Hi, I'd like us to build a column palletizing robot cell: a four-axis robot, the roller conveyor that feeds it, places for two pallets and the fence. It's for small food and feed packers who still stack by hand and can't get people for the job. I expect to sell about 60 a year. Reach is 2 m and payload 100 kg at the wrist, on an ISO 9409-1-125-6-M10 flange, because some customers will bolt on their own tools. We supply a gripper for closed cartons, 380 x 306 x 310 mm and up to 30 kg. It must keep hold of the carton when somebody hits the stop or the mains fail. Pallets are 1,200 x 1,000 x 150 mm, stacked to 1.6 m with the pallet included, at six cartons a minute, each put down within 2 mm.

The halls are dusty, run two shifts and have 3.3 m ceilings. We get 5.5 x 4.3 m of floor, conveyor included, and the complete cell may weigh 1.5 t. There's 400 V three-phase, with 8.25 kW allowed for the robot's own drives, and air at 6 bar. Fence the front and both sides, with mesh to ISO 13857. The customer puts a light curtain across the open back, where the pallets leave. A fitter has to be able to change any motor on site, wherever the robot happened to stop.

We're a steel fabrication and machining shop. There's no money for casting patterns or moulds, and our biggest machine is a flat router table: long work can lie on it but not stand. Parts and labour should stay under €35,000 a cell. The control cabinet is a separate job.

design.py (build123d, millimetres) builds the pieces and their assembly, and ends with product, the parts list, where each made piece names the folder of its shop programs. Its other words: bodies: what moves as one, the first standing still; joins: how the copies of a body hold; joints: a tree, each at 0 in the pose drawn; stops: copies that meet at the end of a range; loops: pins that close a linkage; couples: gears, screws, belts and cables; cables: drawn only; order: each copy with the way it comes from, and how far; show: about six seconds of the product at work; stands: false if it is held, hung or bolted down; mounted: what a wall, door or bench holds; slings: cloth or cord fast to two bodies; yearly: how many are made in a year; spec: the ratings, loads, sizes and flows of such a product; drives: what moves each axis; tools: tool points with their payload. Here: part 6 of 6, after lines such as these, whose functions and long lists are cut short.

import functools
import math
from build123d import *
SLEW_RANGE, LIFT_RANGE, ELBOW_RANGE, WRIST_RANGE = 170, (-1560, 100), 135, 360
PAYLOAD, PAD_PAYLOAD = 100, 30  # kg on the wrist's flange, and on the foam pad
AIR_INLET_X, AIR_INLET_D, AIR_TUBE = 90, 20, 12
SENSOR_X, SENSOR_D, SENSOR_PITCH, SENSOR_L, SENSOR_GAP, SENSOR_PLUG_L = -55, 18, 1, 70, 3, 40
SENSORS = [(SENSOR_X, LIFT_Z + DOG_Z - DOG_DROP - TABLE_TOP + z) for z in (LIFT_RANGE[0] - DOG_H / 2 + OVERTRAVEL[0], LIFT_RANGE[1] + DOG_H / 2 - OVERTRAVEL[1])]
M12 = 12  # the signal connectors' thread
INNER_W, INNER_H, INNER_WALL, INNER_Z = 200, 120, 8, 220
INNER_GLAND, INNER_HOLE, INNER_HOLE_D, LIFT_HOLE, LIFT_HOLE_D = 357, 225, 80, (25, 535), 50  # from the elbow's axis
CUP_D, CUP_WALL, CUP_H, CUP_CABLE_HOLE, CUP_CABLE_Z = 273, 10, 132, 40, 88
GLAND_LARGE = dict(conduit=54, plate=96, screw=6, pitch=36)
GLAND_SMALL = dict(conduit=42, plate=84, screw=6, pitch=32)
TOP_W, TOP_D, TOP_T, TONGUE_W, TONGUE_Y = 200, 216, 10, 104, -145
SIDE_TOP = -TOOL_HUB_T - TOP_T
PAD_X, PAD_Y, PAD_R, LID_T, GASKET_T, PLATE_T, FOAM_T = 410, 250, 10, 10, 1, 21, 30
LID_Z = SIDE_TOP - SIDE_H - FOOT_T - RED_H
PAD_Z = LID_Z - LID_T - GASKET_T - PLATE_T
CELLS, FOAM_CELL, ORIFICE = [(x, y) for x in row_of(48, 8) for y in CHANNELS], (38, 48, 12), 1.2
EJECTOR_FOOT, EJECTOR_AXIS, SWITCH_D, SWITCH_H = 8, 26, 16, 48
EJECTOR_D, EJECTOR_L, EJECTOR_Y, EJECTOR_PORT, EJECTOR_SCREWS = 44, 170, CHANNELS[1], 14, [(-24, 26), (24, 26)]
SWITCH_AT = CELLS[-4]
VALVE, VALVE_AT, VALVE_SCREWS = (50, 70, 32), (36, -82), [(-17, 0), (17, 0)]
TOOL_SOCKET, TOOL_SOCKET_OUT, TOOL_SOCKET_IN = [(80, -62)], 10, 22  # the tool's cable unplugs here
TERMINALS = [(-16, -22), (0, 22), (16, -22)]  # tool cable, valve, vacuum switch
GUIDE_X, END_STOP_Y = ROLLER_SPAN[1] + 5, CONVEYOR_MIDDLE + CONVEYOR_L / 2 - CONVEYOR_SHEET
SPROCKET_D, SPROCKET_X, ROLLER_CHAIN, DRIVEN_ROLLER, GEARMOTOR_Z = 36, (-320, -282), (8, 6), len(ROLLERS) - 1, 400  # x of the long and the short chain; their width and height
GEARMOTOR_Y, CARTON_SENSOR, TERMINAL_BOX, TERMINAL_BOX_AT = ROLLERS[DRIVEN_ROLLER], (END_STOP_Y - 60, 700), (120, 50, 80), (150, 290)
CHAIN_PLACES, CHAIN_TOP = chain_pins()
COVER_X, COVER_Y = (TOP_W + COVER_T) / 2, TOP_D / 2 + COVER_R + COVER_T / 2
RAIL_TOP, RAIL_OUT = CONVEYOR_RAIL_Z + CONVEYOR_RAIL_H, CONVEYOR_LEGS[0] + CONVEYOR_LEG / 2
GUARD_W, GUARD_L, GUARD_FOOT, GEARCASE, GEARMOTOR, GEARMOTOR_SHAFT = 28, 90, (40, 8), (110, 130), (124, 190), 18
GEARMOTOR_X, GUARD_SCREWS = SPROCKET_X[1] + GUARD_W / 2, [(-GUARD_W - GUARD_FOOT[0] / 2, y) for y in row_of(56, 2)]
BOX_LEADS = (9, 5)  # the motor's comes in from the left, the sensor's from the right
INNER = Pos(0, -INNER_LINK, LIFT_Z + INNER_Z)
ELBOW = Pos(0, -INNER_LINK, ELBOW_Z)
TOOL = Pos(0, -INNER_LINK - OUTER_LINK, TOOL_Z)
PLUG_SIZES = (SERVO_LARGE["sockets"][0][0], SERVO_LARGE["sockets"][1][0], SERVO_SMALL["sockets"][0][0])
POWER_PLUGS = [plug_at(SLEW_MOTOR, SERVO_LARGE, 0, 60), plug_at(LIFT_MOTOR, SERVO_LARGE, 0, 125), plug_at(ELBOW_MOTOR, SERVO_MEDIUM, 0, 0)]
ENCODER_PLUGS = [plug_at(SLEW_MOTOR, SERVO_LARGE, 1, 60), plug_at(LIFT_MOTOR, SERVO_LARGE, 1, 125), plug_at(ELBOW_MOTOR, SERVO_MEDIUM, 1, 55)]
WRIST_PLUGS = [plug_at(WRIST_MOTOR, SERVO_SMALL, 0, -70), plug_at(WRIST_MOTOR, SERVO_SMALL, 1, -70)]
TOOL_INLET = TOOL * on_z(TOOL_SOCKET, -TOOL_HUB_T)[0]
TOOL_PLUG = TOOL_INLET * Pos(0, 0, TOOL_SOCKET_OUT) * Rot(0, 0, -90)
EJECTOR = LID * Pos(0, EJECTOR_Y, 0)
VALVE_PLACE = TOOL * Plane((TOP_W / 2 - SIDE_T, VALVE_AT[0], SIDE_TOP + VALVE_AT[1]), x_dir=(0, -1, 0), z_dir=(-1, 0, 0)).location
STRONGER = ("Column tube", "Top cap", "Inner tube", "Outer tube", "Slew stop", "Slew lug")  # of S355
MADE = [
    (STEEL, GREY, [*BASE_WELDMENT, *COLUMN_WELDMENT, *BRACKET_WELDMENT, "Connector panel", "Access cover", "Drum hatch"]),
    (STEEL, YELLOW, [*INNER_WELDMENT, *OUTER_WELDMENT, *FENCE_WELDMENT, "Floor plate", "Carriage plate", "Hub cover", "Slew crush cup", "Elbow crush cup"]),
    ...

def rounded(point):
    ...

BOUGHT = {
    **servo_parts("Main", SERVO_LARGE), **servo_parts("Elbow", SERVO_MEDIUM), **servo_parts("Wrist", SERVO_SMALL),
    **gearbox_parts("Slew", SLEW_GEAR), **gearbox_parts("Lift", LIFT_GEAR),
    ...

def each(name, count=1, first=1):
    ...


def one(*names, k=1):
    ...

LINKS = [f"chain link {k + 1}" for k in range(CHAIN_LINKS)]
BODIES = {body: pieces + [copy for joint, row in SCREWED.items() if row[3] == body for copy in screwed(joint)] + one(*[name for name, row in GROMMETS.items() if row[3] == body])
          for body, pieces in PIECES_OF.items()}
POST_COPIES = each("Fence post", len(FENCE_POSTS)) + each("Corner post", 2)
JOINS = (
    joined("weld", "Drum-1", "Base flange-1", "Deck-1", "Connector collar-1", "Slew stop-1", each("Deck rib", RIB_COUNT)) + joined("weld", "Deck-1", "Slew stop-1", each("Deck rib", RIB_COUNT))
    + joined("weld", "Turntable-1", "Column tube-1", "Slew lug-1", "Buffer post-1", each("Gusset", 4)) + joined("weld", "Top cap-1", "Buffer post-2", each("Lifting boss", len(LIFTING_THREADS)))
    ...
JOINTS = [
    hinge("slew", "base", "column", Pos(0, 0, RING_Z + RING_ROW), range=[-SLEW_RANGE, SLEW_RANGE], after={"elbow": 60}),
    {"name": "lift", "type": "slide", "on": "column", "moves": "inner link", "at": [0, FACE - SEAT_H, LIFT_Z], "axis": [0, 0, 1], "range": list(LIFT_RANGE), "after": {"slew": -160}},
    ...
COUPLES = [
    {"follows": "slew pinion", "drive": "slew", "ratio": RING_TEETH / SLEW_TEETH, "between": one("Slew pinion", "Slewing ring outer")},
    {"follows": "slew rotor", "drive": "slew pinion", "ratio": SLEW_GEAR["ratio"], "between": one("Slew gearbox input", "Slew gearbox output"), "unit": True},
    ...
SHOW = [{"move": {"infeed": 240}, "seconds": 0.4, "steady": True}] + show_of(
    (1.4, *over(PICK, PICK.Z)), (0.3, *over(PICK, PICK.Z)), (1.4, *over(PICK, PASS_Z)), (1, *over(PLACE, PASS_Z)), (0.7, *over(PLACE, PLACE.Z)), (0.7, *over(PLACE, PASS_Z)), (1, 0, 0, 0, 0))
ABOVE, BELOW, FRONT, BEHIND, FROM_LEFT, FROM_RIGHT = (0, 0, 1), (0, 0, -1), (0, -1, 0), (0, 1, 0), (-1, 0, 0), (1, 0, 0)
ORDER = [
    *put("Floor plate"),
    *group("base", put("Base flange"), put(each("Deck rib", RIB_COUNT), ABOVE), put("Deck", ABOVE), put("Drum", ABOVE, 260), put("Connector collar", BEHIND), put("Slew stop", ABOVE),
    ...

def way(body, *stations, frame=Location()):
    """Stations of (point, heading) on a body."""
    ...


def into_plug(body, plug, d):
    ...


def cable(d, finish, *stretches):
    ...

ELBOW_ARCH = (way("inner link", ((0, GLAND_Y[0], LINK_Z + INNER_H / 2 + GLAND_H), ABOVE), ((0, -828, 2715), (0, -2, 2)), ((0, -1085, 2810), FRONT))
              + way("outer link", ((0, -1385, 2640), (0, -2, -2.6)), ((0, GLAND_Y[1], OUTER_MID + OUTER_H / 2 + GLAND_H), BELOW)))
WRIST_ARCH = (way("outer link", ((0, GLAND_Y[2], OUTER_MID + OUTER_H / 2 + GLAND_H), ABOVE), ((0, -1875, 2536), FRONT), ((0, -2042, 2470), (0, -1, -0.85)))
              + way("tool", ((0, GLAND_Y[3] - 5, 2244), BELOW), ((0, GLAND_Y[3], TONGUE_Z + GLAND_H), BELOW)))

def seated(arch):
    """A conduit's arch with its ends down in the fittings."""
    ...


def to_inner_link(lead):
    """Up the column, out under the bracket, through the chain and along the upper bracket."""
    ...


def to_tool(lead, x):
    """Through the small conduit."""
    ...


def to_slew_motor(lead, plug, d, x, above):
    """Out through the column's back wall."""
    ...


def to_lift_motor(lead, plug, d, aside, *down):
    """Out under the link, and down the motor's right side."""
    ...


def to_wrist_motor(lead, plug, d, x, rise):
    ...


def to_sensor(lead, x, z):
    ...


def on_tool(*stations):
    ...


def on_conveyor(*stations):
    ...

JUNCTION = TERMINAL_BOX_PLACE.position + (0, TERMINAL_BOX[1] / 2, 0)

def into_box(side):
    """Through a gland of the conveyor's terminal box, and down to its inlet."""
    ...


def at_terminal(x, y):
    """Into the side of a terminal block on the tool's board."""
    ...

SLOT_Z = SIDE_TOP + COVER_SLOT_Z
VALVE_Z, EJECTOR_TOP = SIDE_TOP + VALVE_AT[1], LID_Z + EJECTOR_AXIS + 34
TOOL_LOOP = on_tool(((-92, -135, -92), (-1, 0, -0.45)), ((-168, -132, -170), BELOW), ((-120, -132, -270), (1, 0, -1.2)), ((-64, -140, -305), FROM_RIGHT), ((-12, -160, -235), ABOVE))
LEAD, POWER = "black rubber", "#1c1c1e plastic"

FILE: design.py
CABLES = [
    cable(GLAND_LARGE["conduit"], "black plastic", seated(ELBOW_ARCH)),
    cable(GLAND_SMALL["conduit"], "black plastic", seated(WRIST_ARCH)),
    cable(14, POWER, to_slew_motor("slew power", POWER_PLUGS[0], PLUG_SIZES[0], 18, -7)),
    cable(7, LEAD, to_slew_motor("slew encoder", ENCODER_PLUGS[0], PLUG_SIZES[1], 32, 11)),
    cable(14, POWER, to_lift_motor("lift power", POWER_PLUGS[1], PLUG_SIZES[0], 6, ((132, -598, 2060), (-0.15, -0.3, -1)))),
    cable(7, LEAD, to_lift_motor("lift encoder", ENCODER_PLUGS[1], PLUG_SIZES[1], -10, ((92, -650, 2075), (-0.4, -0.45, -1)))),
    cable(11, POWER, to_inner_link("elbow power"), way("inner link", ((40, 300, CUP_CABLE_Z - 10), FRONT), ((0, CUP_D / 2 + 14, CUP_CABLE_Z - 6), FRONT), frame=ELBOW),
          into_plug("inner link", POWER_PLUGS[2], PLUG_SIZES[0])[1:]),
    cable(7, LEAD, to_inner_link("elbow encoder"), way("inner link", ((-40, INNER_HOLE + 110, 0), FRONT), ((-12, INNER_HOLE, INNER_H / 2), (-0.4, -1, 1.2)), ((-66, 140, INNER_H / 2 + 36), (-0.45, -1, 0.6)), frame=INNER),
          into_plug("inner link", ENCODER_PLUGS[2], PLUG_SIZES[1])[1:]),
    cable(9, POWER, to_wrist_motor("wrist power", WRIST_PLUGS[0], PLUG_SIZES[2], 6, 32)),
    cable(7, LEAD, to_wrist_motor("wrist encoder", WRIST_PLUGS[1], M12, -7, 64)),
    *[cable(5, LEAD, to_sensor(lead, *at)) for lead, at in zip(("lower sensor", "upper sensor"), SENSORS)],
    cable(AIR_TUBE, "black plastic", to_tool("air", -5),
          TOOL_LOOP, on_tool(((0, -COVER_Y - 6, SLOT_Z - 10), BEHIND), ((0, VALVE_AT[0] - 55, VALVE_Z - 20), BEHIND)),
          way("tool", ((0, -18, VALVE[2] + 14), BELOW), frame=VALVE_PLACE)),
    cable(AIR_TUBE, "black plastic", way("tool", ((0, -VALVE[1] / 2 - 14, VALVE[2] / 2), FRONT), frame=VALVE_PLACE), on_tool(((12, EJECTOR_Y, EJECTOR_TOP), BELOW))),
    cable(7, LEAD, to_tool("tool signal", 8), on_tool(((44, TONGUE_Y - 4, -66), FROM_RIGHT), ((TOOL_SOCKET[0][0], TONGUE_Y + 4, -32), ABOVE)), into_plug("tool", TOOL_PLUG, M12)),
    cable(4, LEAD, way("tool", ((0, 0, -TOOL_SOCKET_IN), BELOW), frame=TOOL_INLET), on_tool(((20, -70, SLOT_Z), (-1, 0, -1))), at_terminal(*TERMINALS[0])),
    cable(4, LEAD, way("tool", ((0, VALVE[1] / 2 + 15, VALVE[2] - 2), ABOVE), frame=VALVE_PLACE), at_terminal(*TERMINALS[1])),
    cable(4, LEAD, on_tool(((*SWITCH_AT, LID_Z + SWITCH_H), ABOVE), ((120, -92, LID_Z + 88), FROM_LEFT), ((0, -40, SIDE_TOP - 215), (-1, 0.5, 0.5))), at_terminal(*TERMINALS[2])),
    cable(BOX_LEADS[0], POWER, on_conveyor(((GEARMOTOR_X + GEARCASE[0] + GEARMOTOR[1] / 2, GEARMOTOR_Y - 40, GEARMOTOR_Z - 80), FRONT), *into_box(-1))),
    cable(BOX_LEADS[1], LEAD, on_conveyor(((GUIDE_X + SENSOR_L, *CARTON_SENSOR), FROM_RIGHT), ((RAIL_OUT + 70, CARTON_SENSOR[0] - 20, RAIL_TOP), BELOW),
                                          ((RAIL_OUT - 30, JUNCTION.Y + 40, JUNCTION.Z + 10), FROM_LEFT), *into_box(1))),
]

product = {
    "name": "Four-axis column palletizing robot in its cell",
    "yearly": 60,
    "pieces": {**{name: {"folder": name.lower().replace(" ", "_"), "material": "structural steel S355" if name in STRONGER else material, "finish": finish}
                  for material, finish, names in MADE for name in names}, **BOUGHT},
    "bodies": BODIES,
    "joins": JOINS,
    "joints": JOINTS,
    "couples": COUPLES,
    "stops": [{"joint": "lift", "at": at, "between": one("Striker", "Large buffer", k=k + 1)} for k, at in enumerate(LIFT_RANGE)],
    "loops": [{"between": [LINKS[-1], "inner link"], "at": rounded(CHAIN_TOP.position), "axis": [1, 0, 0]}],
    "slings": [[bellows, "column", "inner link"] for bellows in one("Lower bellows", "Upper bellows")],
    # The motor's rated torque, and 2.5 to 3 times that, through the gearing at 80 to 93 %; the wrist is held to its gear's ratings.
    # The lift's brake holds 3.5 times the loaded arm. It is in the motor: before that comes off, the arm is hung on the parking stay, at whatever height it stands.
    "drives": [{"joint": "slew", "by": one("Main stator", "Main rotor"), "rated": 1450, "peak": 3600, "speed": 100, "brake": True},
               {"joint": "lift", "by": one("Main stator", "Main rotor", k=2), "rated": 4400, "peak": 11000, "speed": 625, "brake": True},
               {"joint": "elbow", "by": one("Elbow stator", "Elbow rotor"), "rated": 425, "peak": 1270, "speed": 150, "brake": True},
               {"joint": "wrist", "by": one("Wrist stator", "Wrist rotor"), "rated": 118, "peak": 304, "speed": 225, "brake": True},
               {"joint": "infeed", "by": one("Conveyor gearmotor", "Conveyor sprocket"), "rated": 15, "peak": 30, "speed": 600, "brake": False}],
    # The flange carries the robot's rated load, in a fork or a clamp, as far down as the foam; the controller then keeps it under 10 m/s2, for a static safety of 1.8 in the wrist's bearing.
    # The foam pad has its own rating, for cartons, which it keeps hold of through a stop from full speed.
    "tools": [{"on": on, "at": rounded((TOOL * Pos(0, 0, PAD_Z - FOAM_T)).position), "payload_kg": kg} for on, kg in (("Tool flange-1", PAYLOAD), ("Foam pad-1", PAD_PAYLOAD))],
    # The cabinet, which is left out, feeds three connectors and an air inlet at the back of the base, and the conveyor's terminal box.
    # 400 V three-phase, 25 A, through the main contactor to four servo drives and the conveyor's starter.
    # A stop button starts a stop of category 1: the drives ramp down in 0.7 s (1,300 N m on the slew, 8 m/s2 on the carton), and the safety relay's timer then drops the contactor and all brakes.
    # The fence is bolted and has no door; the site's light curtain across the open back, set back for that time, acts as a stop button.
    # The safety controller watches the zones and the tool's swing by the absolute encoders.
    # A 25 A breaker guards the supply; each drive trips on overload and on its motor's thermal protector, which the encoder reports, and those of slew and lift have braking resistors.
    # 24 V, 10 A, from the cabinet's supply: four brakes (1 A, 1 A, 0.8 A, 0.4 A, each on its drive's brake output), the sensors and the tool. 5 V from each drive for its encoder.
    # Power inlet: slew and lift motors on its six 40 A poles, their brakes on four small ones. 3 kW drives, 7.5 A rated and 19 A peak; 14 mm cables, 4 x 2.5 + 2 x 1 mm2.
    # Arm inlet: elbow and wrist motors on six 16 A poles, their brakes on four small ones. Elbow: 1.5 kW drive, 4.5 A and 14 A; 11 mm, 4 x 1.5 + 2 x 0.75 mm2.
    # Wrist: 0.75 kW drive, 2.4 A and 7 A; 9 mm, 4 x 0.75 + 2 x 0.5 mm2. The fourth core earths each motor and its link; the base has its own earth screw.
    # Signal inlet, 38 of 42 poles: a screened 7 mm cable from each encoder to its drive (7 each); 5 mm cables from two overtravel sensors to the lift drive's limit inputs (3 each);
    # one 7 mm cable (24 V, 0 V, valve output 0.2 A, vacuum input) to the tool's socket, and 4 mm leads on from there. The leads are pulled in bare, and their crimped contacts then clip into the plugs.
    # Conveyor: 0.18 kW, 0.6 A, 9 mm cable, 4 x 1 mm2; its carton sensor, 5 mm cable, goes to an input that stops the rollers and starts the pick.
    # Air, 6 bar: a 12 mm tube to the valve, which is open without current, so that a stop doesn't drop the load.
    # A 60 kJ power buffer in the cabinet, and a 40 l air tank with check valve and pressure switch beside it, last the 5 s in which the robot sets its carton down when mains or air fail.
    "cables": CABLES,
    "order": ORDER,
    "show": SHOW,
    "stands": False,
    # The site's anchors hold floor plate and fence; conveyor and pallets only stand on the floor
    "mounted": ["Floor plate-1"] + each("Fence foot", len(POST_COPIES)) + each("Conveyor foot", 4) + each("Pallet", 2),
    "spec": {"grams": 1435000, "volts": 400, "watts": 8250, "mates": [["Tool flange-1", "PCD 125"]],
             "loads": [{"on": "Tool flange-1", "newtons": 12 * PAYLOAD, "way": [0, 0, -1]}],  # the payload, lifted at 2 m/s2
             "flows": [{"of": "air", "bar": 0.75, "in": rounded((TOOL * Pos(*CELLS[0], PAD_Z + 2)).position), "out": rounded((EJECTOR * Pos(4 - EJECTOR_L / 2, 0, EJECTOR_AXIS)).position), "bore": ORIFICE}]},
}
